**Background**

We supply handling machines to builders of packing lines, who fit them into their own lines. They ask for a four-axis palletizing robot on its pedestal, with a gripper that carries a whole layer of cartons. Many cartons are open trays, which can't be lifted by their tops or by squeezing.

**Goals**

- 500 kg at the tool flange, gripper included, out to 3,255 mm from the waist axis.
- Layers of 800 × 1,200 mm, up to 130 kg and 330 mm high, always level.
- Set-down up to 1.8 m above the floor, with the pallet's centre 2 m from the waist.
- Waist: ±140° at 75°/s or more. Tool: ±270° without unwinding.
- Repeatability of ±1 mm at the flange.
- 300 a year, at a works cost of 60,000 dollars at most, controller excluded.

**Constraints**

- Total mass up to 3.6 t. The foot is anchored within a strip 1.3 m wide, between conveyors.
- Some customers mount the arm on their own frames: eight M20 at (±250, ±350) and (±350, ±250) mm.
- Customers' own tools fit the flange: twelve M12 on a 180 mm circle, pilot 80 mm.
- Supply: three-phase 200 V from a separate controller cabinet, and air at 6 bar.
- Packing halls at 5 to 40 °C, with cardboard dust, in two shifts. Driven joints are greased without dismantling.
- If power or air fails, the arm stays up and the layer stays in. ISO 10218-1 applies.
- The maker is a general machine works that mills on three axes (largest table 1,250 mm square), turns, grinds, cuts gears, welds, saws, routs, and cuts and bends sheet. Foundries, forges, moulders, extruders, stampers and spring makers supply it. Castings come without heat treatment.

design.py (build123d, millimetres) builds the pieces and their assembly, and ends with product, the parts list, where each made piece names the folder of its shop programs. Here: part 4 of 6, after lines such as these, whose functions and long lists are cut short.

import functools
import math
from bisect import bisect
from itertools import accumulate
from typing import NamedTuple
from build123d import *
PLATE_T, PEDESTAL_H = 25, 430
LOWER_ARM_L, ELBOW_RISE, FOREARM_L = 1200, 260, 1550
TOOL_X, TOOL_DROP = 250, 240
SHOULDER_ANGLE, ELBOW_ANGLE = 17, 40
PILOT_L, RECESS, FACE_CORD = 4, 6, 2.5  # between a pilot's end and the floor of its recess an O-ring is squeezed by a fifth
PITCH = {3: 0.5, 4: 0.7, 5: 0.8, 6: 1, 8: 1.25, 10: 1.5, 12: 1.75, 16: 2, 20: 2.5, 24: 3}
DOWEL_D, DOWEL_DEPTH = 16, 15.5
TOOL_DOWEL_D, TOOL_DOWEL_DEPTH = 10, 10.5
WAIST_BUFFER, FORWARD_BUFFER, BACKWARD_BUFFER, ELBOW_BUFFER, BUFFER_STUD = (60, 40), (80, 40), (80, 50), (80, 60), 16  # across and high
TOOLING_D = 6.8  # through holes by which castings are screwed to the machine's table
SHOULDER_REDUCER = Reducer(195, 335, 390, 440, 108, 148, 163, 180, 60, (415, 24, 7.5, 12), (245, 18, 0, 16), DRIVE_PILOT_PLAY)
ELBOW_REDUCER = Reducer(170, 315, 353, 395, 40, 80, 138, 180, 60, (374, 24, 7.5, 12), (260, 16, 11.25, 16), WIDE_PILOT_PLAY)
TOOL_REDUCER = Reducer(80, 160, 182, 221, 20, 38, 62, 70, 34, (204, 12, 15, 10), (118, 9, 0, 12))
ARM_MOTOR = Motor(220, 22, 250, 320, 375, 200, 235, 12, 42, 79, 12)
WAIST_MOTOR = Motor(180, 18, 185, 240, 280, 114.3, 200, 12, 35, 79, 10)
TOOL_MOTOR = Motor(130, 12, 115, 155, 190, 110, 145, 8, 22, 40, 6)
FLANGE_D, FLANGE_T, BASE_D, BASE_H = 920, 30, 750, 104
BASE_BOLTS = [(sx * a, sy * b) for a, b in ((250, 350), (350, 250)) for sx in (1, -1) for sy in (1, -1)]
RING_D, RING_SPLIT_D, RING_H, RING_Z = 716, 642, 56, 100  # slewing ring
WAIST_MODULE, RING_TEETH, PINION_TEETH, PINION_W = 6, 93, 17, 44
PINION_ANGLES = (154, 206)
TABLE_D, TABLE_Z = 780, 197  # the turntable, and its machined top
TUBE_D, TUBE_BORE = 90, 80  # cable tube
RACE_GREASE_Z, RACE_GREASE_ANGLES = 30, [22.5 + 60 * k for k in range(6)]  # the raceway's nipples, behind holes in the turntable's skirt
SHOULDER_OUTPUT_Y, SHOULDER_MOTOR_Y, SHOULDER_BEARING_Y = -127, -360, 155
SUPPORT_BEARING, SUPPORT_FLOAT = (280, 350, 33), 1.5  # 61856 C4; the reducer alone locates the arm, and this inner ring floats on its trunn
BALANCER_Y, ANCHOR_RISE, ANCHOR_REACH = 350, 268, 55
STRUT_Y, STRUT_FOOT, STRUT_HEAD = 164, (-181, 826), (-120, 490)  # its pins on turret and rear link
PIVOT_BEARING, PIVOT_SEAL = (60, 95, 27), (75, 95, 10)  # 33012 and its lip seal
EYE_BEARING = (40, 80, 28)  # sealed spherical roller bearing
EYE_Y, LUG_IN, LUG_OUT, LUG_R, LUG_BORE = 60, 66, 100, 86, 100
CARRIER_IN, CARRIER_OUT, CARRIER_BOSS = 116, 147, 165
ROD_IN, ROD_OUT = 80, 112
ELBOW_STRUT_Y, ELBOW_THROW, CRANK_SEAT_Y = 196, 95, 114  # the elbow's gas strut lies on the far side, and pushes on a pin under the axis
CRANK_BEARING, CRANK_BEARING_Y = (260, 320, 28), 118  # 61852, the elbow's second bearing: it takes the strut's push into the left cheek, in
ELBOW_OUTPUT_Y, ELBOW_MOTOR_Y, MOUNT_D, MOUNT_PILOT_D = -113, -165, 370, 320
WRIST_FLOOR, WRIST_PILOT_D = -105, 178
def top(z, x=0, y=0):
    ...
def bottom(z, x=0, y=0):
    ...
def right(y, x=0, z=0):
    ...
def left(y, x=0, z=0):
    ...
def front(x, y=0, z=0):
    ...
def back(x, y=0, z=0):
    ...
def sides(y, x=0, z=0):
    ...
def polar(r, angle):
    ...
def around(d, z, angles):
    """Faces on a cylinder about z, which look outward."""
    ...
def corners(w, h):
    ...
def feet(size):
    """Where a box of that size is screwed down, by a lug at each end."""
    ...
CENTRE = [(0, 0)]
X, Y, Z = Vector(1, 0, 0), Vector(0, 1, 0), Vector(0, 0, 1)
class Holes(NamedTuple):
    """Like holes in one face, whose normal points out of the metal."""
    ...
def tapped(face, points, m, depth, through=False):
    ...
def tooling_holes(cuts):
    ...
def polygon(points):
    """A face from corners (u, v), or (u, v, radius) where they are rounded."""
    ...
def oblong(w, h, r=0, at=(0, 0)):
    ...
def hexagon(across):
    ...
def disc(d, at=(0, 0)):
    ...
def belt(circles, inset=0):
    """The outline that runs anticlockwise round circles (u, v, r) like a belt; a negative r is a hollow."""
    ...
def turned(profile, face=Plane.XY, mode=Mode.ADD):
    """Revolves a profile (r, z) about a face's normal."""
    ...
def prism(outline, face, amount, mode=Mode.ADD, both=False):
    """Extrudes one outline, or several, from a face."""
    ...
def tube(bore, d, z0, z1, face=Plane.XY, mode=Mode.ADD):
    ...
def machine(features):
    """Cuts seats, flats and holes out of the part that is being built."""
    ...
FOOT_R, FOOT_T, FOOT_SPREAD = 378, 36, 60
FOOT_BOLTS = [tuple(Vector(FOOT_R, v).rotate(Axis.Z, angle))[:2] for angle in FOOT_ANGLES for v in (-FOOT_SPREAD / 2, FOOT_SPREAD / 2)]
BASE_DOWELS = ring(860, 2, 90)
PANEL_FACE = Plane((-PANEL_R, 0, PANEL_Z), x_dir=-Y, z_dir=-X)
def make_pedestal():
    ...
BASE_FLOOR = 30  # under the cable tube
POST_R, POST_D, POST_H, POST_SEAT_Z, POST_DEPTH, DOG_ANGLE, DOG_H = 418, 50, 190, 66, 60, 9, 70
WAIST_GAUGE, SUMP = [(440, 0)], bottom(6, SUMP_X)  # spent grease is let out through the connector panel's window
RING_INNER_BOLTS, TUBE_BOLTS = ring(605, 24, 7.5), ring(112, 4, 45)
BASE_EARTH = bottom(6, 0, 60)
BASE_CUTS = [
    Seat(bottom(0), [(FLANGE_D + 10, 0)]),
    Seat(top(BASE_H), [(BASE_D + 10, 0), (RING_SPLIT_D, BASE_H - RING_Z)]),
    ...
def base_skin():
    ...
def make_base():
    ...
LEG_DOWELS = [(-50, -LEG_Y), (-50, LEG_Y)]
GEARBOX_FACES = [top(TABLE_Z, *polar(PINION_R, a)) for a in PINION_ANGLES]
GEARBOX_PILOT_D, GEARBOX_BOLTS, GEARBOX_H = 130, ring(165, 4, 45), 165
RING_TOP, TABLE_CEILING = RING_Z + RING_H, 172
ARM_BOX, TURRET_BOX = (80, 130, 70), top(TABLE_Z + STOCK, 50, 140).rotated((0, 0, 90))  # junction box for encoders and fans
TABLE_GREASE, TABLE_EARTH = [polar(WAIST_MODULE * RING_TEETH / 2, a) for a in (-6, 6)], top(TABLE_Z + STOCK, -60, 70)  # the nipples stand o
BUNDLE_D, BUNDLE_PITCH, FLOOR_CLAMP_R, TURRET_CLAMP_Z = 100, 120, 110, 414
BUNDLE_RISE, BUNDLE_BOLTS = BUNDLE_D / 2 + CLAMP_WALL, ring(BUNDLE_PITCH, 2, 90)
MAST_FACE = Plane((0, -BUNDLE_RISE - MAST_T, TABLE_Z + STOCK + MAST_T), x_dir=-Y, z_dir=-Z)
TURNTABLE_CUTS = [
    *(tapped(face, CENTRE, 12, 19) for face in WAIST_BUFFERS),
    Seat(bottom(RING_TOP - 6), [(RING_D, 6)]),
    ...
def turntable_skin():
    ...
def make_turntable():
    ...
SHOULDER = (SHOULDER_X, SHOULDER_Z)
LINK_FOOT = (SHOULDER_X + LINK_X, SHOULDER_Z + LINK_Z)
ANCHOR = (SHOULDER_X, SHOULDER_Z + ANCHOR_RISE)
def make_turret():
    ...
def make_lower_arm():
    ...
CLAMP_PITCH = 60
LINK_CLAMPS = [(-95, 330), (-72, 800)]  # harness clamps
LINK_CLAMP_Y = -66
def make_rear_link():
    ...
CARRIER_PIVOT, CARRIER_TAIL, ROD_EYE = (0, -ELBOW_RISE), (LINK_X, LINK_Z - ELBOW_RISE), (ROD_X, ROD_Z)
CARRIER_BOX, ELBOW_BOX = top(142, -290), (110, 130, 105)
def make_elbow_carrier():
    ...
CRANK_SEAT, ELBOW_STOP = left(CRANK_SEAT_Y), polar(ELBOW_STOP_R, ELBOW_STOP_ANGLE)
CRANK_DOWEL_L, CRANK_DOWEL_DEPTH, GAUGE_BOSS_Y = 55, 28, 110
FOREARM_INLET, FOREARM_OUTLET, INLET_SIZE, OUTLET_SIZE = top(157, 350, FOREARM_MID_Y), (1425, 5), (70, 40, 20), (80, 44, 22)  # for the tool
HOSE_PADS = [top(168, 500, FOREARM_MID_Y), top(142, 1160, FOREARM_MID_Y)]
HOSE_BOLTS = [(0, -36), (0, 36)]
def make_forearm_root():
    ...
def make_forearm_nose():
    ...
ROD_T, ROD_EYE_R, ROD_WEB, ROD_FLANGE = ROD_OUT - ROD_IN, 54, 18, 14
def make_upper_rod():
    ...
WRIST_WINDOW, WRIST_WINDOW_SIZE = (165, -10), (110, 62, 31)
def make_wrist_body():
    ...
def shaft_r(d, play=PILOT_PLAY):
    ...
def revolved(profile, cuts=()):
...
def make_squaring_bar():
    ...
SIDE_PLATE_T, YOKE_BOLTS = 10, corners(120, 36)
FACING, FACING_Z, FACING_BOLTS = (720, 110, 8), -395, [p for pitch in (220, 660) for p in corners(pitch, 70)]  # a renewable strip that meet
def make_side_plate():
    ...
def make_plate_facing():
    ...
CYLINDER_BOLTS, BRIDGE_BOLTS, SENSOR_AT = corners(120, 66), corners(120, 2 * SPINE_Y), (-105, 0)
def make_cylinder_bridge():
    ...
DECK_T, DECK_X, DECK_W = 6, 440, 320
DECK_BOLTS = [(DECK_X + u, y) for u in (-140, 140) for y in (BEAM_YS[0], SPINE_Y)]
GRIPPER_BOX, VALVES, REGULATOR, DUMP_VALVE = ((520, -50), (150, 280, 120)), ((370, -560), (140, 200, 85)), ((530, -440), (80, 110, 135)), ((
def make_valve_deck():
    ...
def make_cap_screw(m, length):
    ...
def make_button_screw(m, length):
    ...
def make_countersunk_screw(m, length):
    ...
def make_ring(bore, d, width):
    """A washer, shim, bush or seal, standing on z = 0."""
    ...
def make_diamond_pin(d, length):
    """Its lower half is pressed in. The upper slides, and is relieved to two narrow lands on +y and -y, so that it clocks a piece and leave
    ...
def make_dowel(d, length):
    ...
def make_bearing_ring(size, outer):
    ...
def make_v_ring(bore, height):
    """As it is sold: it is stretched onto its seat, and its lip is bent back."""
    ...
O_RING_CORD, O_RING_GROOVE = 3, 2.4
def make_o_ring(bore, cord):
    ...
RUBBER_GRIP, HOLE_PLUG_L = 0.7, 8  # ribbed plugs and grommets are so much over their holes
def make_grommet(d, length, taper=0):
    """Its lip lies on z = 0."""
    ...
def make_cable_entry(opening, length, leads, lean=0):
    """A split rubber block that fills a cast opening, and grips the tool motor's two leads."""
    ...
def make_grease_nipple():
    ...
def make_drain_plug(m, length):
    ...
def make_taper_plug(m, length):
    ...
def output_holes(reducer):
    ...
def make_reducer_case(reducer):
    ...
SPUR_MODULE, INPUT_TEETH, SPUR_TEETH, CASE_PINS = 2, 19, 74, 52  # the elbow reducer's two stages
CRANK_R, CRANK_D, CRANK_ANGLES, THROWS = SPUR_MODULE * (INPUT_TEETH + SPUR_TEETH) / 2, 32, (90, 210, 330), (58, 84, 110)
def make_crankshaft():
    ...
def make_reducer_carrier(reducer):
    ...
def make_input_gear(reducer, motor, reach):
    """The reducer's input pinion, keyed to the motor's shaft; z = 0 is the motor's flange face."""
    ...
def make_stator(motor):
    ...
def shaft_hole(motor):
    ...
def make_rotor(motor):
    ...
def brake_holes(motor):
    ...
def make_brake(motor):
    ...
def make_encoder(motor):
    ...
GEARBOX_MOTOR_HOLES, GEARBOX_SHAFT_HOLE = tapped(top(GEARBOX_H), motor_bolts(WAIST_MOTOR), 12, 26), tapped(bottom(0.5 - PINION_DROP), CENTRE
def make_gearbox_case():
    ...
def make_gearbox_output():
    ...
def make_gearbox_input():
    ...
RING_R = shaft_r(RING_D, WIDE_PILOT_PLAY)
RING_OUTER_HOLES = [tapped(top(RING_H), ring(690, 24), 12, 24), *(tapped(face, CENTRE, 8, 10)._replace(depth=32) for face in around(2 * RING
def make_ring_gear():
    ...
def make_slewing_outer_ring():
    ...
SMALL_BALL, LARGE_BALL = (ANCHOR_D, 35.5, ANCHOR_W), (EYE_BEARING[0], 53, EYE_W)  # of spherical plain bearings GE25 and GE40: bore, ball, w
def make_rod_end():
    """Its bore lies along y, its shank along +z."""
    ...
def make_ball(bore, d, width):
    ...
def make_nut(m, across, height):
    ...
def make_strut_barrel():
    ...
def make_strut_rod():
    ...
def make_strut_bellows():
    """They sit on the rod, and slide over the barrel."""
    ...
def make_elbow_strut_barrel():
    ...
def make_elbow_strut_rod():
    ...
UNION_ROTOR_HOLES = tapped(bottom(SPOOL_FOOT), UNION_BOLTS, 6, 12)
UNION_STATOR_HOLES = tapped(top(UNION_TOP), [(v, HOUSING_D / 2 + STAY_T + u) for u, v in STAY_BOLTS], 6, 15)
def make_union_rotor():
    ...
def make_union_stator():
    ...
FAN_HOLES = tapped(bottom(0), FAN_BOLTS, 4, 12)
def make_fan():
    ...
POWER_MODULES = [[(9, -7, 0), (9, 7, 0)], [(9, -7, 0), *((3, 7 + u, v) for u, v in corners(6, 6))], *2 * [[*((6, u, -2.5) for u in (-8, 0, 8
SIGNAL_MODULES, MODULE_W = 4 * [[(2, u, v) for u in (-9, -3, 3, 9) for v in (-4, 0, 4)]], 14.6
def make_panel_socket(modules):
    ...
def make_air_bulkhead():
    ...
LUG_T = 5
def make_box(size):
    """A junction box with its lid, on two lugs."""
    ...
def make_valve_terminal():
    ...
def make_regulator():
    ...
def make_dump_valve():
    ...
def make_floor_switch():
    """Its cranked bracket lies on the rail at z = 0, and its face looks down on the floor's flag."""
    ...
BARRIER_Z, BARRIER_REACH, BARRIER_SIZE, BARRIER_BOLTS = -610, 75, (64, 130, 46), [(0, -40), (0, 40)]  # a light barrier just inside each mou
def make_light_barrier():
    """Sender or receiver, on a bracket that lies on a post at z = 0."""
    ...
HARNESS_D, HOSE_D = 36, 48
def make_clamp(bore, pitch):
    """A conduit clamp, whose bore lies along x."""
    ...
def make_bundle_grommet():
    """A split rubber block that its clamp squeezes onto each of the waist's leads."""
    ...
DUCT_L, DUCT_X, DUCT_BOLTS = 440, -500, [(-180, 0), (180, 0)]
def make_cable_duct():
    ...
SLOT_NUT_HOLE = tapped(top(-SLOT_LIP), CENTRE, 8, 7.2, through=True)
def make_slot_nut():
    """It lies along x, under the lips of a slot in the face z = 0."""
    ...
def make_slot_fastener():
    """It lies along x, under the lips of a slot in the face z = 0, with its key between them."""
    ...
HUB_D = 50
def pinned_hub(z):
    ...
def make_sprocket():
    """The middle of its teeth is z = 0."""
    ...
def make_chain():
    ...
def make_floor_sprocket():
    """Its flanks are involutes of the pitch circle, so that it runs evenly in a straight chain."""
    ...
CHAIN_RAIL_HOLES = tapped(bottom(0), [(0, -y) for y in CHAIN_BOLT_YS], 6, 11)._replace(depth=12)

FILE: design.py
def make_floor_chain():
    """Pinned taut on its rail, which lies on z = 0; a roller stands under the sprocket, and the inner anchor is the switches' flag."""
    z, half, inner, t = FLOOR_CHAIN_Z - FLOOR_Z - FLOOR_BAR[1] / 2, CHAIN_PLATE_H / 2, CHAIN_INNER_W / 2, CHAIN_PLATE_T
    pins, ends = [SHAFT_Y + CHAIN_PITCH * (k - 2) for k in range(FLOOR_LINKS)], [FLOOR_BAR_Y + way * FLOOR_BAR[2] / 2 for way in (-1, 1)]
    links = [belt([(a, z, half), (b, z, half)]) for a, b in zip(pins, pins[1:])]
    with BuildPart() as chain:
        anchor = pins[-1] + half - 1
        prism(polygon([(ends[0], 0), (ends[1], 0), (ends[1], z + half + FLAG_H), (anchor, z + half + FLAG_H), (anchor, z - half + 0.5), (ends[0], z - half + 0.5)]), front(0), CHAIN_RAIL_W / 2, both=True)
        for way in (-1, 1):
            prism(links[1::2], front(way * inner), way * t)
            prism(links[::2], front(way * (inner + t)), way * t)
        prism([disc(CHAIN_ROLLER_D, (y, z)) for y in pins], front(0), inner + t, both=True)
        machine([CHAIN_RAIL_HOLES])
    return chain.part


GEARMOTOR_HOLES = tapped(bottom(0), GEARMOTOR_BOLTS, 8, 16)


def make_gearmotor():
    """Its hollow shaft lies along z, its motor along -x."""
    with BuildPart() as unit:
        turned([(0, 0), (68, 0), (68, 24), (40, 24, 6), (40, GEARMOTOR_NECK), (0, GEARMOTOR_NECK)])
        prism(oblong(150, 190, 40, (5, -10)), top(GEARMOTOR_NECK), GEARMOTOR_W - GEARMOTOR_NECK)
        axis = back(-68, 0, GEARMOTOR_W - 20)
        turned([(0, -10), (50, -10), (80, 12), (80, 24), (72, 24), (72, 180), (84, 180), (84, 265, 22), (0, 265)], axis)
        for angle in range(0, 180, 20):  # cooling fins
            prism(oblong(168, 4).rotate(Axis.Z, angle), axis.offset(30), 145)
        for d in (30, 60, 90):  # the fan cowl's grille
            tube(d, d + 16, 262, 266, axis, Mode.SUBTRACT)
        prism(oblong(95, 95, 10, (-165, 0)), top(GEARMOTOR_W + 30), 110)  # terminal box
        tube(0, HUB_D + 0.1, 0, GEARMOTOR_W + 1, mode=Mode.SUBTRACT)
        tube(0, 110, GEARMOTOR_NECK + 40, GEARMOTOR_NECK + 80, mode=Mode.SUBTRACT)
        machine([GEARMOTOR_HOLES])
    return unit.part


def make_gearmotor_output():
    with BuildPart() as output:
        tube(0, HUB_D, 1, GEARMOTOR_W + 22)
        tube(0, 106, GEARMOTOR_NECK + 40.1, GEARMOTOR_NECK + 79.9)
        pinned_hub(GEARMOTOR_PIN_X - GEARMOTOR_X)
    return output.part


POST_BOLTS, POST_FLANGE_T = [(-CELL / 2, -48), (CELL / 2, 48)], 10


def make_rotary_actuator():
    with BuildPart() as case:
        prism(oblong(76, 120, 6) - discs(8, POST_BOLTS), top(0), POST_FLANGE_T)
        prism(oblong(170, 76, 8), top(POST_FLANGE_T), ACTUATOR_W - POST_FLANGE_T)
        prism(oblong(68, 68, 8), front(85, 0, POST_FLANGE_T + 36), 150)  # its cylinder
        tube(0, BAR_HUB_D + 0.1, 20, ACTUATOR_W, mode=Mode.SUBTRACT)
        tube(0, 67, 30, 60, mode=Mode.SUBTRACT)
    return case.part


def make_actuator_hub():
    with BuildPart() as hub:
        tube(0, BAR_HUB_D, 21, ACTUATOR_W + 22)
        tube(0, 65, 30.1, 59.9)
        tube(0, BAR_SHAFT_D + 0.04, INNER_X + BAR_SHAFT_FROM, ACTUATOR_W + 22, mode=Mode.SUBTRACT)
        tube(0, BAR_PIN_D, -BAR_HUB_D, BAR_HUB_D, front(0, 0, INNER_X + BAR_PIN_X), Mode.SUBTRACT)
    return hub.part


def make_flange_bush():
    with BuildPart() as bush:
        prism(belt([(*POST_BOLTS[0], 13), (0, 0, 30), (*POST_BOLTS[1], 13), (0, 0, 30)]) - discs(8, POST_BOLTS), top(0), POST_FLANGE_T)
        tube(0, 54, 0, 34)
        tube(0, BAR_SHAFT_D + 0.1, 0, 34, mode=Mode.SUBTRACT)
    return bush.part


GUIDE_RODS, GUIDE_ROD_D, CYLINDER_BORE, YOKE_T = [(-55, 0), (55, 0)], 25, 40, 16
YOKE_X = SIDE_PLATE_X - CYLINDER_X
PISTON_X = CYLINDER_SIZE[0] / 2 - 20  # the piston's front, with the rod out
CYLINDER_HOLES, YOKE_HOLES = tapped(top(CYLINDER_SIZE[2] / 2), CYLINDER_BOLTS, 8, 14), tapped(front(YOKE_X), YOKE_BOLTS, 8, YOKE_T, through=True)


def make_side_cylinder():
    with BuildPart() as barrel:
        long, wide, high = CYLINDER_SIZE
        prism(oblong(wide, high, 4) - [disc(GUIDE_ROD_D + 0.06, p) for p in GUIDE_RODS], front(0), long / 2, both=True)
        tube(0, CYLINDER_BORE, PISTON_X - SIDE_STROKE - 20, PISTON_X, front(0), Mode.SUBTRACT)
        tube(0, 16.06, 0, long, front(0), Mode.SUBTRACT)
        machine([CYLINDER_HOLES])
    return barrel.part


def make_side_cylinder_yoke():
    with BuildPart() as yoke:
        prism(oblong(CYLINDER_SIZE[1] - 2, CYLINDER_SIZE[2] - 4, 4), front(YOKE_X), -YOKE_T)
        prism([disc(GUIDE_ROD_D, p) for p in GUIDE_RODS], front(YOKE_X - YOKE_T), -280)
        turned([(0, PISTON_X - 20), (shaft_r(CYLINDER_BORE), PISTON_X - 20), (shaft_r(CYLINDER_BORE), PISTON_X), (8, PISTON_X), (8, YOKE_X - 1), (0, YOKE_X - 1)], front(0))
        machine([YOKE_HOLES])
    return yoke.part


def make_layer_sensor():
    with BuildPart() as sensor:
        tube(0, 12, -30, 25)
        prism(hexagon(17), top(0), 4)
    return sensor.part


def make_buffer(d, height):
    return revolved([(0, -BUFFER_STUD), (6, -BUFFER_STUD), (6, 0), (d / 2, 0), (d / 2 - 2, height, 6), (0, height)])


def make_roller():
    end = FLOOR_BAR_X - 0.5
    half = [(ROLLER_D / 2, end - 6), (ROLLER_D / 2 - 3, end - 3), (8, end - 3), (8, end), (ROLLER_PIN / 2, end), (ROLLER_PIN / 2, end + 11), (0, end + 11)]
    return revolved([(r, -z) for r, z in half[::-1]] + half)


# ---------------------------------------------------------------- parts list: name -> (its shape, what it is)
WHITE, BLACK, GREY, STEEL, DARK, ALU, RUBBER = "#e9e9e2 paint", "#17171a paint", "#83888c paint", "steel", "blackened steel", "aluminium", "black rubber"
IRON, A356, S235, C45, CRMO = "ductile iron", "aluminium A356", "mild steel S235", "steel C45", "alloy steel 42CrMo4"
PALE = "#d5d6d2 plastic"
A6061, A6063, A5052, STAINLESS = "aluminium 6061-T6", "aluminium 6063-T6", "aluminium 5052-H32", "stainless steel 304"


def threads(*groups):
    return [
        {"male": False, "d": holes.thread, "pitch": holes.pitch, "from": tuple(holes.face.from_local_coords(p)), "to": tuple(holes.face.from_local_coords((*p, -holes.thread_depth)))}
        for holes in groups
        for p in holes.points
    ]


def stud(d, z0, z1, pitch=None):
    return [{"male": True, "d": d, "pitch": pitch or PITCH[d], "from": (0, 0, z0), "to": (0, 0, z1)}]


def made(function, material, finish, **more):
    return function, {"folder": function.__name__.removeprefix("make_"), "material": material, "finish": finish, **more}


def bought(title, grams, finish, function, *sizes, **more):
    return functools.partial(function, *sizes), {"bought": title, "finish": finish, **({"grams": grams} if grams else {}), **more}


def rubber(title, function, *sizes, finish=RUBBER):
    return bought(title, 0, finish, function, *sizes, material="rubber NBR")


def buffer_part(size, kj, kn, grams):
    title = f"solid polyurethane buffer {size[0]} x {size[1]}, 92 Shore A, on a steel plate with M12 stud: {kj} kJ at {kn} kN"
    return bought(title, grams, "#ddd8c6 plastic", make_buffer, *size, threads=stud(12, 0, -BUFFER_STUD))


def motor_parts(name, title, motor, kg):
    brake = {"threads": threads(brake_holes(motor))} if motor == WAIST_MOTOR else {}
    return {
        f"{name} stator": bought(title, 600 * kg, BLACK, make_stator, motor),
        f"{name} rotor": bought(title, 240 * kg, STEEL, make_rotor, motor, threads=threads(shaft_hole(motor))),
        f"{name} brake": bought(title, 140 * kg, BLACK, make_brake, motor, **brake),
        f"{name} encoder": bought(title, 20 * kg, BLACK, make_encoder, motor),
    }


def reducer_parts(name, title, reducer, motor, reach, kg):
    return {
        f"{name} reducer case": bought(title, 300 * kg, DARK, make_reducer_case, reducer),
        f"{name} reducer carrier": bought(title, 685 * kg, STEEL, make_reducer_carrier, reducer, threads=threads(output_holes(reducer))),
        f"{name} input gear": bought(title, 0, STEEL, make_input_gear, reducer, motor, reach),
        f"{name} O-ring": rubber(f"O-ring {reducer.body_d - 5} x {O_RING_CORD} NBR", make_o_ring, reducer.body_d - 2 * O_RING_GROOVE, O_RING_CORD),
    }


def bearing_parts(name, title, size, grams):
    return {f"{name} {which} ring": bought(title, grams / 2, STEEL, make_bearing_ring, size, which == "outer") for which in ("outer", "inner")}


SLEWING_RING = "four-point slewing ring bearing 716 x 548 x 56, internal gear m6 z93"
GEARBOX = "planetary gearbox size 142, 35:1, 650 N m rated, 1200 N m peak, long nose on tapered rollers for 30 kN radial, shaft 50"
ELBOW_UNIT = "cycloidal reducer RV-700N, 203.52:1, with main bearings and output seal"
GEARMOTOR = "bevel geared motor 200 V 0.55 kW, 140 rpm, 35 N m, hollow shaft 30, long output flange, with brake and encoder"
ACTUATOR = "pneumatic toggle swing actuator, bore 50: at 6 bar 35 N m swinging, 160 N m closing, 800 N m held past centre, opens 123 degrees; with end stops and switches"
SIDE_CYLINDER = "guided pneumatic cylinder, bore 40, stroke 100, on two 25 mm shafts in four ball bushes, with switches"
STRUT, ROD_END = "gas spring 16 kN, stroke 180, with bellows and PTFE-lined ball eyes GE25", "rod end bearing GAR25, M24 x 2"
ELBOW_STRUT = "gas spring 28 kN, stroke 140, with PTFE-lined ball eyes GE40"
UNION = "through-bore slip ring with rotary air union, bore 212: 4 rings 250 V 10 A, 8 rings 24 V 5 A, one air way 10 bar"
PIECES = {
    "Floor plate": made(make_floor_plate, S235, GREY),
    "Anchor pad": made(make_anchor_pad, S235, BLACK),
    "Pedestal": made(make_pedestal, IRON, WHITE),
    "Base": made(make_base, IRON, WHITE),
    "Cable tube": made(make_cable_tube, S235, "zinc steel"),
    "Stop post": made(make_stop_post, C45, WHITE),
    "Connector panel": made(make_connector_panel, S235, BLACK),
    "Panel gasket": made(make_panel_gasket, "rubber NBR", RUBBER),
    "Battery board": made(make_battery_board, "FR4", "green plastic"),
    "Turntable": made(make_turntable, IRON, WHITE),
    "Turret": made(make_turret, IRON, WHITE),
    "Waist pinion": made(make_waist_pinion, CRMO, STEEL),
    "Fan shroud": made(make_fan_shroud, "steel DC01", WHITE),
    "Shoulder cover": made(make_shoulder_cover, IRON, WHITE),
    "Shoulder trunnion": made(make_shoulder_trunnion, IRON, WHITE),
    "Lower arm": made(make_lower_arm, IRON, WHITE),
    "Hand hole cover": made(make_hand_hole_cover, S235, WHITE),
    "Hand hole gasket": made(make_hand_hole_gasket, "rubber NBR", RUBBER),
    "Rear link": made(make_rear_link, IRON, WHITE),
    "Elbow carrier": made(make_elbow_carrier, IRON, WHITE),
    "Elbow motor mount": made(make_elbow_motor_mount, IRON, WHITE),
    "Forearm root": made(make_forearm_root, IRON, WHITE),
    "Forearm nose": made(make_forearm_nose, IRON, WHITE),
    "Upper rod": made(make_upper_rod, IRON, WHITE),
    "Wrist body": made(make_wrist_body, A356, WHITE),
    "Wrist drive housing": made(make_wrist_drive_housing, A6061, WHITE),
    "Tool flange": made(make_tool_flange, C45, DARK),
    "Pivot shaft": made(make_pivot_shaft, CRMO, WHITE),
    "Pivot cap": made(make_pivot_cap, CRMO, WHITE),
    "Elbow trunnion": made(make_elbow_trunnion, CRMO, WHITE),
    "Rod pin": made(make_rod_pin, CRMO, WHITE),
    "End washer": made(make_end_washer, S235, "zinc steel"),
    "Anchor pin": made(make_anchor_pin, CRMO, DARK, threads=stud(24, -ANCHOR_RELIEF[1], -ANCHOR_THREAD)),
    "Balancer head": made(make_balancer_head, A6061, WHITE),
    "Balancer tube": made(make_balancer_tube, S235, WHITE),
    "Balancer cover": made(make_balancer_cover, A6061, WHITE),
    "Balancer rod": made(make_balancer_rod, "hardened shaft steel", "chrome"),
    "Spring plate": made(make_spring_plate, C45, DARK),
    "Balancer spring": made(make_balancer_spring, "spring steel", DARK),
    "Inner spring": made(make_inner_spring, "spring steel", DARK),
    "Adapter spool": made(make_adapter_spool, C45, DARK),
    "Adapter plate": made(make_adapter_plate, A6061, ALU),
    "Cross beam": made(make_cross_beam, A6063, ALU),
    "Side beam": made(make_side_beam, A6063, ALU),
    "Post": made(make_post, A6063, ALU),
    "Bottom rail": made(make_bottom_rail, A6063, ALU),
    "Corner plate": made(make_corner_plate, A6061, ALU),
    "Chain guide": made(make_chain_guide, "HDPE", "#11705c plastic"),
    "Drive shaft": made(make_drive_shaft, C45, DARK),
    "Pinion shaft": made(make_pinion_shaft, C45, STEEL),
    "Floor track": made(make_floor_track, "HDPE", "black plastic"),
    "Floor stop": made(make_floor_stop, S235, "zinc steel"),

    "Floor bar": made(make_floor_bar, A6061, ALU),
    "Tie bar": made(make_tie_bar, A6061, ALU),
    "Torque bracket": made(make_torque_bracket, S235, "zinc steel"),
    "Squaring shaft": made(make_squaring_shaft, STAINLESS, "stainless steel"),
    "Squaring arm": made(make_squaring_arm, STAINLESS, "stainless steel"),
    "Squaring bar": made(make_squaring_bar, STAINLESS, "stainless steel"),
    "Side plate": made(make_side_plate, A5052, ALU),
    "Cylinder bridge": made(make_cylinder_bridge, A6061, ALU),
    "Valve deck": made(make_valve_deck, A5052, ALU),
    "Bearing block": made(make_bearing_block, A6061, ALU),
    "Union stay": made(make_union_stay, "steel DC01", WHITE),
    "Tail shaft": made(make_tail_shaft, CRMO, WHITE),
    "Crank pin": made(make_crank_pin, CRMO, WHITE),
    "Elbow stop pin": made(make_elbow_stop_pin, C45, WHITE),
    "Crank disc": made(make_crank_disc, C45, WHITE),
    "Cable bracket": made(make_cable_bracket, S235, WHITE),
    "Take-up plate": made(make_take_up_plate, A6061, ALU),
    "Take-up cap": made(make_take_up_cap, S235, "zinc steel"),
    "Plate facing": made(make_plate_facing, "acetal (POM)", PALE),
    "Ring gear": bought(SLEWING_RING, 26000, STEEL, make_ring_gear),
    "Slewing outer ring": bought(SLEWING_RING, 24000, STEEL, make_slewing_outer_ring, threads=threads(*RING_OUTER_HOLES)),
    "Waist seal": bought("V-ring seal 716", 250, RUBBER, make_v_ring, RING_D, 16, material="rubber NBR"),
    "Tube seal": bought("V-ring seal 90", 25, RUBBER, make_v_ring, TUBE_D, 14, material="rubber NBR"),
    "Waist gearbox case": bought(GEARBOX, 11000, BLACK, make_gearbox_case, threads=threads(GEARBOX_MOTOR_HOLES)),
    "Waist gearbox output": bought(GEARBOX, 5500, STEEL, make_gearbox_output, threads=threads(GEARBOX_SHAFT_HOLE)),
    "Waist gearbox input": bought(GEARBOX, 1500, STEEL, make_gearbox_input),
    **motor_parts("Waist motor", "AC servo motor 200 V 4.5 kW, 18 N m rated, 54 N m peak, with 24 V brake, thermistor and absolute encoder", WAIST_MOTOR, 23),
    **motor_parts("Arm motor", "AC servo motor 200 V 7.5 kW, 48 N m rated, 130 N m peak, with 24 V brake, thermistor and absolute encoder", ARM_MOTOR, 45),
    **motor_parts("Tool motor", "AC servo motor 200 V 2 kW, 10 N m rated, 29 N m peak, with 24 V brake, thermistor and absolute encoder", TOOL_MOTOR, 10),
    **reducer_parts("Shoulder", "cycloidal reducer RV-900N, 192.75:1, with main bearings and output seal", SHOULDER_REDUCER, ARM_MOTOR, 108, 157),
    **reducer_parts("Elbow", ELBOW_UNIT, ELBOW_REDUCER, ARM_MOTOR, 218, 91),
    "Elbow crankshaft": bought(ELBOW_UNIT, 3700, STEEL, make_crankshaft),
    **reducer_parts("Tool", "cycloidal reducer RV-125N, 102.17:1, with main bearings and output seal", TOOL_REDUCER, TOOL_MOTOR, 59, 14),
    **bearing_parts("Shoulder bearing", "ball bearing 61856-2RS C4 280 x 350 x 33", SUPPORT_BEARING, 6300),
    **bearing_parts("Elbow bearing", "ball bearing 61852-2RS C3 260 x 320 x 28", CRANK_BEARING, 4800),
    **bearing_parts("Pivot bearing", "tapered roller bearing 33012 60 x 95 x 27", PIVOT_BEARING, 700),
    **bearing_parts("Eye bearing", "sealed spherical roller bearing 40 x 80 x 28", EYE_BEARING, 570),
    **bearing_parts("Shaft bearing", "ball bearing 6006-2RS NR, with snap ring", SHAFT_BEARING, 120),
    "Pivot seal": bought("radial shaft seal 75 x 95 x 10", 40, RUBBER, make_ring, *PIVOT_SEAL, material="rubber NBR"),
    **{f"{name} O-ring": rubber(f"O-ring {bore} x {FACE_CORD} NBR", make_o_ring, bore, FACE_CORD) for name, bore in (("Arm motor", 195), ("Elbow mount", 170), ("Tool motor", 105))},
    **{f"{name} bore cap": rubber(f"sealing end cap {unit.bore} x {width}, NBR on a steel cup", make_dowel, unit.bore + 0.3, width) for name, unit, width in (("Shoulder", SHOULDER_REDUCER, 8), ("Tool", TOOL_REDUCER, 7))},
    "Hole plug": rubber("ribbed rubber plug 7.5 x 8", make_dowel, TOOLING_D + RUBBER_GRIP, HOLE_PLUG_L, finish="#e9e9e2 plastic"),
    "Shaft plug": rubber("ribbed tube-end plug for a bore of 18", make_dowel, SHAFT_D - 2 * SHAFT_WALL + RUBBER_GRIP, HOLE_PLUG_L),
    "Tube grommet": rubber("ribbed edge grommet for a bore of 80", make_grommet, TUBE_BORE, 15),
    "Leg grommet": rubber("ribbed tapered grommet for a hole of 54", make_grommet, 54, 25, 2.5),
    "Inlet grommet": rubber("split strain-relief grommet, oval 70 x 40", make_cable_entry, INLET_SIZE, 24, [(0, -8), (0, 8)], -45, finish=PALE),
    "Outlet grommet": rubber("split strain-relief grommet, oval 80 x 44", make_cable_entry, OUTLET_SIZE, 20, [(-10, -8), (-10, 8)], 26.5, finish=PALE),
    "Wrist grommet": rubber("split strain-relief grommet, oval 110 x 62", make_cable_entry, WRIST_WINDOW_SIZE, 16, [(-41, 2), (-9, 18)], finish=PALE),
    "Pivot shim": bought("peelable shim ring 60 x 75 x 1, in layers of 0.05", 12, STEEL, make_ring, 60.2, 74.8, SHIM_T),  # peeled to the measured fork, so that both flanges land together
    "Pivot spacer": bought("ground inner spacer 60 x 72 x 44 for a pair of 33012, in steps of 0.02", 420, STEEL, make_ring, 60.2, 72, 2 * (BEARING_Y - PIVOT_BEARING[2])),  # chosen on the bench for 3 kN of preload
    "Guide bush": bought("plain bearing bush 40 x 44 x 40", 80, "bronze", make_ring, GUIDE_BUSH[0] + 0.08, *GUIDE_BUSH[1:]),
    "Head cap": bought("sealing end cap 90 x 10", 60, "#e9e9e2 plastic", make_dowel, HEAD_CAP_D, 10),
    "Rod end": bought(ROD_END, 500, STEEL, make_rod_end, threads=stud(24, 36, 94, 2)),
    "Rod end ball": bought(ROD_END, 70, STEEL, make_ball, *SMALL_BALL),
    "Lock nut": bought("thin hexagon nut M24 x 2", 60, STEEL, make_nut, 24, 36, 12, threads=threads(Holes(top(12), CENTRE, 22, 12, 24, 12))),
    "Strut barrel": bought(STRUT, 5000, WHITE, make_strut_barrel),
    "Strut rod": bought(STRUT, 3300, WHITE, make_strut_rod),
    "Strut bellows": bought(STRUT, 200, RUBBER, make_strut_bellows),
    "Strut ball": bought(STRUT, 70, STEEL, make_ball, *SMALL_BALL),
    "Elbow strut barrel": bought(ELBOW_STRUT, 4500, BLACK, make_elbow_strut_barrel),
    "Elbow strut rod": bought(ELBOW_STRUT, 3700, "chrome", make_elbow_strut_rod),
    "Elbow strut ball": bought(ELBOW_STRUT, 160, STEEL, make_ball, *LARGE_BALL),
    "Union rotor": bought(UNION, 5000, ALU, make_union_rotor, threads=threads(UNION_ROTOR_HOLES)),
    "Union stator": bought(UNION, 6000, BLACK, make_union_stator, threads=threads(UNION_STATOR_HOLES)),
    "Waist buffer": buffer_part(WAIST_BUFFER, 0.7, 75, 240),
    "Forward buffer": buffer_part(FORWARD_BUFFER, 1.3, 133, 400),
    "Backward buffer": buffer_part(BACKWARD_BUFFER, 1.55, 133, 460),
    "Elbow buffer": buffer_part(ELBOW_BUFFER, 1.9, 133, 520),
    "Grease nipple": bought("grease nipple DIN 71412 M8", 5, "brass", make_grease_nipple, threads=stud(8, 0, -7)),
    "Drain plug": bought("screw plug DIN 908 M8", 5, STEEL, make_drain_plug, 8, 8, threads=stud(8, 0, -8)),
    "Taper plug": bought("screw plug DIN 906 M10, with sealant", 4, STEEL, make_taper_plug, 10, 8, threads=stud(10, 0, -8)),
    "Sump plug": bought("screw plug M20 with sealing collar", 38, STEEL, make_drain_plug, 20, 14, threads=stud(20, 0, -14)),
    "Fan": bought("fan 24 V 7 W 120 x 38 with finger guard", 330, "black plastic", make_fan, threads=threads(FAN_HOLES)),
    "Panel socket": bought("keyed rectangular bulkhead connector, size 16B, four modules: 2 x 70 A; 70 A + 4 x 16 A; twice 3 x 40 A + 4 x 10 A", 330, "grey paint", make_panel_socket, POWER_MODULES),
    "Signal socket": bought("keyed rectangular bulkhead connector, size 16B, four modules of 12 x 10 A", 260, "grey paint", make_panel_socket, SIGNAL_MODULES),
    "Air bulkhead": bought("bulkhead push-in union for 12 mm tube, M20", 60, STEEL, make_air_bulkhead, threads=stud(20, 0, -22, 1)),
    "Bulkhead nut": bought("bulkhead lock nut M20 x 1", 10, STEEL, make_nut, 20, 24, 6, threads=threads(Holes(top(6), CENTRE, 19, 6, 20, 6))),
    "Standoff": bought(f"STANDOFF M3x{STANDOFF_H}", 0, STEEL, make_ring, 3, 4.2, STANDOFF_H),
    "Arm junction box": bought("junction box 80 x 130 x 70 with strain-relieving cable entries and keyed plugs", 700, WHITE, make_box, ARM_BOX),
    "Elbow junction box": bought("junction box 110 x 130 x 105 with terminal blocks to 10 mm2, keyed signal plugs and strain-relieving cable entries to M63", 1200, WHITE, make_box, ELBOW_BOX),
    "Harness clamp": bought("conduit clamp 36", 70, "black plastic", make_clamp, HARNESS_D, CLAMP_PITCH),
    "Hose clamp": bought("conduit clamp 48", 100, "#e9e9e2 plastic", make_clamp, HOSE_D, 2 * HOSE_BOLTS[1][1]),
    "Bundle clamp": bought(f"two-part cable block clamp {BUNDLE_D}", 280, "black plastic", make_clamp, BUNDLE_D, BUNDLE_PITCH),
    "Bundle grommet": rubber(f"split strain-relief grommet {BUNDLE_D}, pierced for six leads", make_bundle_grommet),
    "Floor anchor": bought("bonded anchor stud M20, drawn down to the floor", 0, DARK, make_dowel, 20, 75, threads=stud(20, 75, 0)),
    "Nut M20": bought("ISO4032 M20", 0, DARK, make_nut, 20, 30, 18),
    "Gearmotor": bought(GEARMOTOR, 15000, "#454c63 paint", make_gearmotor, threads=threads(GEARMOTOR_HOLES)),
    "Gearmotor output": bought(GEARMOTOR, 2000, STEEL, make_gearmotor_output),
    "Sprocket": bought("sprocket 10B z21, bore 30", 900, DARK, make_sprocket),
    "Chain": bought(f"roller chain 10B, {CHAIN_LINKS} links", 1800, DARK, make_chain),
    "Floor sprocket": bought(f"sprocket 10B z{FLOOR_TEETH}, bore 30", 450, DARK, make_floor_sprocket),
    "Floor chain": bought(f"roller chain 10B, {FLOOR_LINKS} rollers, pinned taut on a black aluminium rail as a chain rack", 2200, DARK, make_floor_chain, threads=threads(CHAIN_RAIL_HOLES)),
    "Roller": bought("aluminium conveyor roller 40 x 1450, on its own bearings", 1000, ALU, make_roller),
    "Spring pin": bought("spring pin ISO 8752 8 x 50", 12, DARK, make_dowel, PIN_D, HUB_D),
    "Bar pin": bought("spring pin ISO 8752 10 x 55", 22, DARK, make_dowel, BAR_PIN_D, BAR_HUB_D),
    "Dog pin": bought("spring pin ISO 8752 8 x 32", 8, DARK, make_dowel, DOG_D, 32),
    "Slot nut": bought("T-slot nut 8, M8", 12, STEEL, make_slot_nut, threads=threads(SLOT_NUT_HOLE)),
    "Slot fastener": bought("standard fastener plate for profile slot 8, hardened", 14, "zinc steel", make_slot_fastener),
    "Draw stud": bought(f"threaded stud DIN 976 M8 x {DRAW_STUD_L}", 0, "zinc steel", make_dowel, 8, DRAW_STUD_L, threads=stud(8, DRAW_STUD_L, 0)),
    "Nut M8": bought("ISO4032 M8", 0, "zinc steel", make_nut, 8, 13, 6.8),
    "Sprocket spacer": bought(f"steel spacer ring {SHAFT_D} x 40 x {CORNER_T}", 0, STEEL, make_ring, SHAFT_D + 0.2, 40, CORNER_T),
    "Rotary actuator": bought(ACTUATOR, 3600, "#2c2c30 paint", make_rotary_actuator),
    "Actuator hub": bought(ACTUATOR, 900, STEEL, make_actuator_hub),
    "Flange bush": bought("two-bolt flanged plain bearing 35", 110, "black plastic", make_flange_bush),
    "Side cylinder": bought(SIDE_CYLINDER, 3200, ALU, make_side_cylinder, threads=threads(CYLINDER_HOLES)),
    "Side cylinder yoke": bought(SIDE_CYLINDER, 3200, STEEL, make_side_cylinder_yoke, threads=threads(YOKE_HOLES)),
    "Layer sensor": bought("photoelectric sensor M12, 24 V", 30, STEEL, make_layer_sensor, threads=stud(12, 0, -30, 1)),
    "Barrier sender": bought("light barrier's sender, 24 V, on its bracket", 260, "#8a90a0 paint", make_light_barrier),
    "Barrier receiver": bought("light barrier's receiver, 24 V, on its bracket", 260, "#8a90a0 paint", make_light_barrier),
    "Floor switch": bought("inductive proximity sensor M12, 24 V, range 4 mm on all metals (factor 1), on its bracket", 90, STEEL, make_floor_switch),
    "Gripper junction box": bought("junction box with fieldbus I/O module and two 0.55 kW positioning inverters, each with encoder input and brake output", 4500, "#3a3d44 paint", make_box, GRIPPER_BOX[1]),
    "Dump valve": bought("two-channel monitored safety exhaust valve 24 V, with soft start", 1200, "#8a90a0 paint", make_dump_valve),
    "Valve terminal": bought("valve terminal 24 V, four 5/2 valves", 2200, "#8a90a0 paint", make_valve_terminal),
    "Air regulator": bought("filter regulator with check valve and pressure switch", 900, "#5573ad paint", make_regulator),
    "Cable duct": bought("slotted cable duct 40 x 55", 200, "grey plastic", make_cable_duct),
    "Dowel 16x30": bought("dowel pin ISO 8734 16 m6 x 30", 47, STEEL, make_dowel, DOWEL_D + 0.018, 30),
    "Dowel 10x20": bought("dowel pin ISO 8734 10 m6 x 20", 12, STEEL, make_dowel, TOOL_DOWEL_D + 0.015, 20),
    "Diamond pin 16x30": bought("diamond locating pin 16 x 30", 40, STEEL, make_diamond_pin, DOWEL_D + 0.018, 30),
    "Diamond pin 10x20": bought("diamond locating pin 10 x 20", 10, STEEL, make_diamond_pin, TOOL_DOWEL_D + 0.015, 20),
    "Crank dowel": bought(f"dowel pin ISO 8735 16 m6 x {CRANK_DOWEL_L}, with a thread to draw it", 82, STEEL, make_dowel, DOWEL_D + 0.018, CRANK_DOWEL_L),
    "Washer M20": bought("ISO7089 M20", 0, STEEL, make_ring, 21, 37, 3),
    "Earth lug": bought("earth ring terminal M6", 0, "brass", make_ring, 6.4, 12, 1),
    "Lock washer": bought("serrated lock washer DIN 6798 M6", 0, STEEL, make_ring, 6.4, 11, 1),
    "Washer M8": bought("ISO7089 M8", 0, STEEL, make_ring, 8.4, 16, 1.6),
    "Washer M12": bought("ISO7089 M12", 0, STEEL, make_ring, 13, 24, 2.5),
    "Large washer M8": bought("washer DIN 7349 8.4 x 21 x 4", 0, STEEL, make_ring, 8.4, 21, LARGE_WASHER_T),
    "Track sleeve": bought(f"steel spacer sleeve 8.4 x {SLEEVE_D} x {TRACK_T}", 0, STEEL, make_ring, 8.4, SLEEVE_D, TRACK_T),
    "Guide sleeve": bought(f"steel spacer sleeve 8.4 x {SLEEVE_D} x {GUIDE_T}", 0, STEEL, make_ring, 8.4, SLEEVE_D, GUIDE_T),
    "Large washer M16": bought("hardened shaft-end washer 17 x 65 x 6", 0, STEEL, make_ring, 17, 65, 6),
    "Large washer M10": bought("hardened shaft-end washer 10.5 x 30 x 4", 19, STEEL, make_ring, 10.5, 30, 4),
}
SCREW_KINDS = {"Screw": ("ISO4762", make_cap_screw), "Button screw": ("ISO7380", make_button_screw), "Countersunk screw": ("ISO10642", make_countersunk_screw)}


@functools.cache
def piece(name):
    """A piece's shape and its entry in the parts list."""
    if name in PIECES:
        function, entry = PIECES[name]
    else:
        kind, size = name.split(" M")
        function, entry = bought(f"{SCREW_KINDS[kind][0]} M{size}", 0, "zinc steel", SCREW_KINDS[kind][1], *map(int, size.split("x")))
    return function(), entry


# ---------------------------------------------------------------- where the links stand
def pivot(place, x, z):
    """A level frame at a point of a link."""
    return Pos((place * Pos(x, 0, z)).position)


def hung(head, foot):
    """The two end frames of a strut, with z along it."""
    span = head.position - foot.position
    lean = Rot(0, math.degrees(math.atan2(span.X, span.Z)), 0)
    return head * lean, foot * lean


FLOOR = Pos(0, 0, 0)
PEDESTAL = Pos(0, 0, PLATE_T)
BASE = Pos(0, 0, PLATE_T + PEDESTAL_H)
LOWER_ARM = pivot(BASE, *SHOULDER) * Rot(0, SHOULDER_ANGLE, 0)
REAR_LINK = pivot(BASE, *LINK_FOOT) * Rot(0, SHOULDER_ANGLE, 0)
CARRIER = pivot(LOWER_ARM, 0, LOWER_ARM_L) * Pos(0, 0, ELBOW_RISE)
FOREARM = CARRIER * Rot(0, ELBOW_ANGLE, 0)
UPPER_ROD = pivot(CARRIER, *ROD_EYE) * Pos(0, ROD_IN + ROD_T / 2, 0) * Rot(0, ELBOW_ANGLE, 0)
WRIST = pivot(FOREARM, FOREARM_L, 0)
GRIPPER = pivot(WRIST, TOOL_X, -TOOL_DROP)
ENDS = [GRIPPER, GRIPPER * Rot(0, 0, 180)]  # the gripper's two like halves
ARM_TOP = LOWER_ARM * Pos(0, 0, LOWER_ARM_L)
FORKS = {"turret": pivot(BASE, *LINK_FOOT), "carrier": pivot(CARRIER, *CARRIER_TAIL), "wrist": WRIST}
BALANCERS = {side: [end * Rot(0, 0, turn) * Pos(0, -BALANCER_Y, 0) for end in hung(pivot(ARM_TOP, 0, 0), pivot(BASE, *ANCHOR))] for side, turn in (("right", 0), ("left", 180))}
STRUT_BOTTOM, STRUT_TOP = (end * Pos(0, STRUT_Y, 0) for end in hung(pivot(BASE, *STRUT_FOOT), pivot(REAR_LINK, *STRUT_HEAD)))
DISC_PLACE, TAIL_SHAFT_PLACE = FOREARM * CRANK_SEAT.location, FORKS["carrier"] * left(LUG_OUT).location
CRANK_PIN_PLACE, MAST = DISC_PLACE * CRANK_PIN_SEAT.location, BASE * MAST_FACE.location
ELBOW_STRUT_TAIL, ELBOW_STRUT_HEAD = (end * Pos(0, ELBOW_STRUT_Y, 0) for end in hung(FORKS["carrier"], pivot(FOREARM, 0, -ELBOW_THROW)))
GEARBOXES = [BASE * face.location for face in GEARBOX_FACES]
PINIONS = [place * Rot(0, 0, angle * (1 - RING_TEETH / PINION_TEETH)) for place, angle in zip(GEARBOXES, PINION_ANGLES)]
WAIST_MOTORS = [place * Pos(0, 0, GEARBOX_H) for place in GEARBOXES]
SHROUDS = [place * Pos(-WAIST_MOTOR.square / 2 - SHROUD_GAP, 0, WAIST_MOTOR.brake_to) for place in WAIST_MOTORS]
SHOULDER_DRIVE, SHOULDER_MOTOR = BASE * right(SHOULDER_OUTPUT_Y, *SHOULDER).location, BASE * right(SHOULDER_MOTOR_Y, *SHOULDER).location * Rot(0, 0, -90)
COVER = BASE * right(COVER_Y, *SHOULDER).location
ELBOW_DRIVE, ELBOW_CASE = (link * left(ELBOW_OUTPUT_Y).location for link in (CARRIER, FOREARM))
CRANKS = [ELBOW_DRIVE * Pos(*polar(CRANK_R, a)) * Rot(0, 0, a + 180 + (180 + (a + 90) * INPUT_TEETH) / SPUR_TEETH) for a in CRANK_ANGLES]
MOUNT, ELBOW_MOTOR = CARRIER * right(-CARRIER_OUT).location, CARRIER * right(ELBOW_MOTOR_Y).location * Rot(0, 0, 90)
TOOL_DRIVE, HOUSING = pivot(WRIST, TOOL_X, TOOL_OUTPUT_Z), pivot(WRIST, TOOL_X, WRIST_FLOOR)
WRIST_MOTOR = HOUSING * Pos(0, 0, HOUSING_SPIGOT) * Rot(0, 0, 180)
PANEL = PEDESTAL * PANEL_FACE.offset(GASKET_SET).location


def listed(things):
    return list(things) if isinstance(things, (list, tuple)) else [things]


def on(places, faces, points=CENTRE):
    """Places at points of faces of one link, or of several."""
    return [place * face.location * Pos(*p) for place in listed(places) for face in listed(faces) for p in points]


def heading(place, way=Z):
    return (place * Pos(way)).position - place.position


def across(x, y=0, z=0):
    """Two faces of the gripper that look outward, or inward if x is negative."""
    return front(x, y, z), back(-x, y, z)


def spots(x, points):
    return [face for y, z in points for face in across(x, y, z)]


class Fitter:
    """Places copies, and notes their bodies, joins and order as it goes."""

    def __init__(self):
        self.pieces, self.places, self.bodies, self.joins, self.benches, self.groups = {}, {}, {}, [], [[]], []

    def put(self, name, bodies, places, way=40, join=None, beside=False, singly=False, **more):
        """way: a travel along each copy's own z, one move, or several, from its place outward. Copies are shared out evenly over the bodies."""
        shape, self.pieces[name] = piece(name)
        places, bodies, steps = listed(places), listed(bodies), {}
        for k, place in enumerate(places):
            copy = f"{name}-{len(self.copies(name)) + 1}"
            if join:
                self.joins.append([copy, self.nearest(join[0], place), join[1]])
            self.places[copy] = place
            self.bodies.setdefault(bodies[k * len(bodies) // len(places)], []).append(copy)
            moves = [move if isinstance(move, Vector) else heading(place) * move for move in listed(way)]
            steps.setdefault(tuple(tuple(round(v, 3) + 0.0 for v in move) for move in moves), []).append(copy)
        lots = [(moves, lot) for moves, copies in steps.items() for lot in ([[copy] for copy in copies] if singly else [copies])]
        for k, (moves, lot) in enumerate(lots):
            if beside:  # a further part of the unit that went in last
                self.benches[-1][k - len(lots)]["put"] += lot
            else:
                self.benches[-1].append({"put": lot, **(more or self.route(moves))})
        return [place * shape for place in places]

    def route(self, moves):
        if len(moves) > 1:
            return {"path": [tuple(move) for move in moves]}
        return {"from": tuple(Vector(moves[0]).normalized()), "travel": round(Vector(moves[0]).length)} if self.benches[-1] else {}

    def copies(self, name):
        return [copy for copy in self.places if copy.rpartition("-")[0] == name]

    def nearest(self, name, place):
        return min(self.copies(name), key=lambda copy: (self.places[copy].position - place.position).length)

    def aside(self):
        self.benches.append([])
        return []

    def mount(self, name, *moves):
        steps = self.benches.pop()
        self.groups.append({"group": name, "steps": steps})
        self.benches[-1].append({"put": [f"@{name}"], **self.route(moves)})
        return []


FACE_RING = (PILOT_L + RECESS) / 2
PADS = on(FLOOR, top(PLATE_T), ANCHOR_PADS)
LINK_EYES = [FORKS["turret"], FORKS["carrier"]]
HOSE_CLAMPS = on(FOREARM, HOSE_PADS)
HARNESS_CLAMPS = [place * Rot(0, 0, 90) for place in on(REAR_LINK, right(LINK_CLAMP_Y), LINK_CLAMPS)]
ANCHOR_PINS = on(BASE, [*sides(BALANCER_Y - ANCHOR_REACH, *ANCHOR), left(STRUT_Y - ANCHOR_REACH, *STRUT_FOOT)]) + on(REAR_LINK, left(STRUT_Y - ANCHOR_REACH, *STRUT_HEAD))
(RIGHT_HEAD, RIGHT_FOOT), (LEFT_HEAD, LEFT_FOOT) = BALANCERS.values()
BALANCER_END = top(-BALANCER_FROM - BALANCER_L)
BALANCER_SCREWS = radial(-BALANCER_FROM - BALANCER_SPIGOT / 2) + radial(BALANCER_SPIGOT / 2 - BALANCER_FROM - BALANCER_L)
BOARD, BOARD_BACK = PANEL * bottom(PANEL_T - STANDOFF_H, *BOARD_AT).location, [(u, -v) for u, v in BOARD_POSTS]
WASHER_T, CORNER_X, FLOOR_UNDER, DECK = 1.6, OUTER_X + CORNER_T, FLOOR_Z - FLOOR_BAR[1] / 2, top(FRAME_TOP + DECK_T)
SPINES, POSTS = on(GRIPPER, [front(0, y, BEAM_Z) for y in BEAM_YS[1:3]]), on(GRIPPER, top(BEAM_UNDER - POST_L / 2), corners(2 * FRAME_X, 2 * POST_Y))
BUNDLE_CLAMPS = [FLOOR * FLOOR_CLAMP.location, MAST * MAST_CLAMP.location * Rot(0, 0, 90)]

BUNDLE_GROMMETS = [Plane((-FLOOR_CLAMP_R, 0, BUNDLE_RISE - PEDESTAL_H), x_dir=-Z, z_dir=X), top(TURRET_CLAMP_Z)]
TRACK_BOLTS = [(y, TRACK_BOLT_Z) for y in TRACK_BOLT_YS]
FLOOR_STOPS = on(ENDS, front(TRACK_T - INNER_X), [(y, TRACK_BOLT_Z) for y in STOP_YS])
FLOOR_BARS = [Plane((way * (FLOOR_BAR_X + FLOOR_BAR[0] / 2), FLOOR_BAR_Y, FLOOR_Z), x_dir=(way, 0, 0), z_dir=(0, way, 0)) for way in (-1, 1)]
BAR_AXIS, SHAFT_AXES = (-POST_Y, BAR_Z), [(SHAFT_Y, DRIVE_Z), (SHAFT_Y, LOWER_Z)]
DRIVE_SHAFTS = ["front drive shaft", "rear drive shaft"]
PINION_SHAFTS = [f"{end} pinion shaft {k}" for end in ("front", "rear") for k in (1, 2)]
SHAFTS = [shaft for k, drive in enumerate(DRIVE_SHAFTS) for shaft in (drive, drive, *PINION_SHAFTS[2 * k : 2 * k + 2])]
BEARING_BLOCKS = on(ENDS, [back(OUTER_X, SHAFT_Y, LOWER_Z), front(-OUTER_X, SHAFT_Y, LOWER_Z)])
BLOCK_BEARINGS = on(BEARING_BLOCKS, top(BLOCK_L + SNAP_RING[2] - SHAFT_BEARING[2]))
FLOOR_SWITCHES = on(ENDS, top(RAIL_Z + CELL), [(FRAME_X, y + SWITCH_OFFSET) for y in SWITCH_YS])
STAY = GRIPPER * Plane((0, HOUSING_D / 2 + STAY_T, UNION_TOP + STAY_T), x_dir=Y, z_dir=-Z).location
STRUT_WASHERS = [place * Pos(0, 0, ELBOW_STRUT_Y + EYE_W / 2 - y) for place, y in ((TAIL_SHAFT_PLACE, LUG_OUT), (CRANK_PIN_PLACE, CRANK_SEAT_Y + DISC_T))]
SHAFT_BEARINGS = on(ENDS, [face for x, axis in zip((OUTER_X, CORNER_X), SHAFT_AXES) for face in across(x + SNAP_RING[2] - SHAFT_BEARING[2], *axis)])
TAKE_UPS = on(ENDS, [front(OUTER_X - CORNER_T, y, DRIVE_Z) for y in (SHAFT_Y, -SHAFT_Y)])
DRAW_CAPS = on(TAKE_UPS, left(CORNER_TOP - DRIVE_Z, 0, 1.5 * CORNER_T))
ACTUATORS, BUSHES = on(ENDS, front(-INNER_X, *BAR_AXIS)), on(ENDS, back(INNER_X, *BAR_AXIS))
GEARMOTORS, BRIDGES = on(ENDS, front(GEARMOTOR_X, SHAFT_Y, DRIVE_Z)), on(ENDS, top(BEAM_UNDER - BRIDGE_T, CYLINDER_X))
CHAIN_GUIDES = on(ENDS, [front(CORNER_X, y) for y in (SHAFT_Y, -SHAFT_Y)])
DUCT = GRIPPER * Pos(DUCT_X, BEAM_YS[0], FRAME_TOP)
BEAM_NUTS = on(GRIPPER, top(FRAME_TOP), ADAPTER_BOLTS + DECK_BOLTS) + on(DUCT, top(0), DUCT_BOLTS) + on(BRIDGES, bottom(BRIDGE_T), BRIDGE_BOLTS) + on(ENDS, right(-FRAME_Y), BRACKET_BOLTS)
FACINGS = on(ENDS, back(SIDE_PLATE_X, 0, CYLINDER_Z + FACING_Z))
SENDERS, RECEIVERS = (on(ENDS, face) for face in across(-INNER_X, CELL / 2 - POST_Y, BARRIER_Z))
POST_NUTS = [place * Rot(0, 0, 90) for place in on(ENDS, spots(OUTER_X, CORNER_POST_BOLTS)) + on(ACTUATORS + BUSHES, top(0), POST_BOLTS) + on(SENDERS + RECEIVERS, top(0), BARRIER_BOLTS)]
NUTS_BY_POST = [[nut for nut in POST_NUTS if (nut.position - post.position).length < POST_L] for post in POSTS]
SPINE_FASTENERS = [on(beam, [bottom(INNER_X), top(-INNER_X)], profile_cores(3)) for beam in SPINES]
POST_FASTENERS = [[place * Rot(0, 0, 90) for place in on(post, [bottom(POST_L / 2), top(-POST_L / 2)], profile_cores(2))] for post in POSTS]
RAIL_NUTS = on(ENDS, spots(OUTER_X, CORNER_RAIL_BOLTS)) + on(GRIPPER, spots(-INNER_X, TRACK_BOLTS))
SWITCH_NUTS = [place * Rot(0, 0, 90) for place in FLOOR_SWITCHES]


def plugged(link, skin, cuts):
    """Places just inside the mouths of a casting's tooling holes."""
    axes = [Axis(holes.face.from_local_coords((*p, 20)), -holes.face.z_dir) for holes in tooling_holes(cuts) for p in holes.points]
    mouths = [min((point for point, _ in skin.find_intersection_points(axis)), key=axis.direction.dot) for axis in axes]
    return on(link, [Plane(mouth, z_dir=-axis.direction).offset(-HOLE_PLUG_L - 0.5) for mouth, axis in zip(mouths, axes)])


def clocking(link, face, dowels):
    """The place of a diamond pin in the second of two locating holes, with its lands across the line between them."""
    (u, v), second = dowels
    return link * face.location * Pos(*second) * Rot(0, 0, math.degrees(math.atan2(second[1] - v, second[0] - u)))


def pin_face(z):
    return right(SHAFT_Y + HUB_D / 2, 0, z)


def hinge(name, parent, child, place, axis, **more):
    return {"name": name, "type": "hinge", "on": parent, "moves": child, "at": tuple(place.position), "axis": tuple(axis), **more}


def slide(*words, **more):
    return {**hinge(*words, **more), "type": "slide"}


def loop(first, second, place):
    return {"between": [first, second], "at": tuple(place.position), "axis": tuple(Y)}


def via(body, place, point, way):
    """A point of a cable and its direction there, both given in a link's own frame and returned in the assembly's."""
    return [body, tuple((place * Pos(point)).position), tuple(heading(place, Vector(way).normalized()))]


def led(body, place, *route):
    """A cable's way on one link, from point to point; each corner is rounded as widely as its straights allow."""
    route = [Vector(point) for point in route]
    spans = [b - a for a, b in zip(route, route[1:])]
    free = [span.length / (2 if 0 < k < len(spans) - 1 else 1) for k, span in enumerate(spans)]
    points = [(route[0], spans[0])]
    for k, corner in enumerate(route[1:-1]):
        for span, way in ((spans[k], -1), (spans[k + 1], 1)):
            point = corner + span.normalized() * way * min(free[k : k + 2])
            if min((point - points[-1][0]).length, (point - route[-1]).length) > 6:
                points.append((point, span))
    return [via(body, place, *point) for point in (*points, (route[-1], spans[-1]))]


def plug(link, motor, socket, straight):
    """The last corner of a lead and its end in a motor's socket, in the link's frame."""
    return [(link.inverse() * motor * socket.offset(reach).location).position for reach in (straight, 0)]


def cable(d, *points, finish=RUBBER):
    return {"d": d, "finish": finish, "through": list(points)}


if __name__ == "__main__":
    fitter = Fitter()
    put, aside, mount = fitter.put, fitter.aside, fitter.mount
    assembly = Compound(children=[
        # Floor plate, pedestal and base
        *put("Floor plate", "base", FLOOR),  # Floor plate
        *put("Anchor pad", "base", PADS),  # Anchor pad
        *put("Floor anchor", "base", on(PADS, top(-PLATE_T), PAD_BOLTS), 70),  # Floor anchor
        *put("Washer M20", "base", on(PADS, top(PAD_T), PAD_BOLTS)),  # Washer M20
        *put("Nut M20", "base", on(PADS, top(PAD_T + 3), PAD_BOLTS)),  # Nut M20
        *put("Bundle clamp", "base", BUNDLE_CLAMPS[0]),  # Bundle clamp
        *put("Bundle grommet", "base", on(BASE, BUNDLE_GROMMETS[0]), join=("Bundle clamp", "press")),  # Bundle grommet
        *put("Screw M6x120", "base", on(BUNDLE_CLAMPS[0], top(2 * BUNDLE_RISE), BUNDLE_BOLTS), 130),  # Screw M6x120
        *put("Pedestal", "base", PEDESTAL, 100),  # Pedestal
        *put("Washer M20", "base", on(PEDESTAL, top(FOOT_T), FOOT_BOLTS), singly=True),  # Washer M20
        *put("Screw M20x60", "base", on(PEDESTAL, top(FOOT_T + 3), FOOT_BOLTS), 70, singly=True),  # Screw M20x60
        *put("Dowel 16x30", "base", on(BASE, top(-15), BASE_DOWELS[:1]), join=("Pedestal", "press")),  # Dowel 16x30
        *put("Diamond pin 16x30", "base", clocking(BASE, top(-15), BASE_DOWELS), join=("Pedestal", "press")),  # Diamond pin 16x30
        *aside(),  # the base, built aside
        *put("Base", "base", BASE),  # Base
        *put("Hole plug", "base", plugged(BASE, base_skin(), BASE_CUTS), 20, join=("Base", "press")),  # Hole plug
        *put("Lock washer", "base", on(BASE, BASE_EARTH)),  # Lock washer
        *put("Earth lug", "base", on(BASE, BASE_EARTH.offset(1))),  # Earth lug
        *put("Screw M6x12", "base", on(BASE, BASE_EARTH.offset(2))),  # Screw M6x12
        *put("Sump plug", "base", on(BASE, SUMP)),  # Sump plug
        *put("Stop post", "base", on(BASE, top(POST_SEAT_Z - POST_DEPTH, -POST_R)), 80, join=("Base", "press")),  # Stop post
        *mount("base", Z * 100),  # and put on
        *put("Washer M20", "base", on(BASE, top(FLANGE_T), BASE_BOLTS)),  # Washer M20
        *put("Screw M20x60", "base", on(BASE, top(FLANGE_T + 3), BASE_BOLTS), 70),  # Screw M20x60
        *aside(),  # the cable tube, built aside
        *put("Cable tube", "base", on(BASE, top(BASE_FLOOR))),  # Cable tube
        *put("Tube grommet", "base", on(BASE, [top(BASE_FLOOR + TUBE_TOP), bottom(BASE_FLOOR - TUBE_SPIGOT)]), join=("Cable tube", "press")),  # Tube grommet
        *mount("cable tube", Z * 120),  # and put on
        *put("Screw M6x16", "base", on(BASE, top(BASE_FLOOR + TUBE_FLANGE_T), TUBE_BOLTS)),  # Screw M6x16
        # Waist
        *put("Ring gear", "base", on(BASE, top(RING_Z)), 150),  # Ring gear
        *put("Slewing outer ring", "turret", on(BASE, top(RING_Z)), beside=True),  # Slewing outer ring
        *put("Screw M12x60", "base", on(BASE, top(RING_TOP - 19), RING_INNER_BOLTS), 90),  # Screw M12x60
        *put("Waist seal", "turret", on(BASE, top(BASE_H)), 130, join=("Slewing outer ring", "press")),  # Waist seal
        *put("Grease nipple", "turret", on(BASE, around(2 * RING_R, RING_Z + RACE_GREASE_Z, RACE_GREASE_ANGLES)), 20),  # Grease nipple
        *aside(),  # the turret, built aside
        *put("Turntable", "turret", BASE),  # Turntable
        *put("Hole plug", "turret", plugged(BASE, turntable_skin(), TURNTABLE_CUTS), 20, join=("Turntable", "press")),  # Hole plug
        *put("Lock washer", "turret", on(BASE, TABLE_EARTH)),  # Lock washer
        *put("Earth lug", "turret", on(BASE, TABLE_EARTH.offset(1))),  # Earth lug
        *put("Screw M6x12", "turret", on(BASE, TABLE_EARTH.offset(2))),  # Screw M6x12
        *put("Dowel 16x30", "turret", on(BASE, top(TABLE_Z - 15), LEG_DOWELS[:1]), join=("Turntable", "press")),  # Dowel 16x30
        *put("Diamond pin 16x30", "turret", clocking(BASE, top(TABLE_Z - 15), LEG_DOWELS), join=("Turntable", "press")),  # Diamond pin 16x30
        *put("Arm junction box", "turret", on(BASE, TURRET_BOX)),  # Arm junction box
        *put("Screw M5x12", "turret", on(BASE, TURRET_BOX.offset(LUG_T), feet(ARM_BOX))),  # Screw M5x12
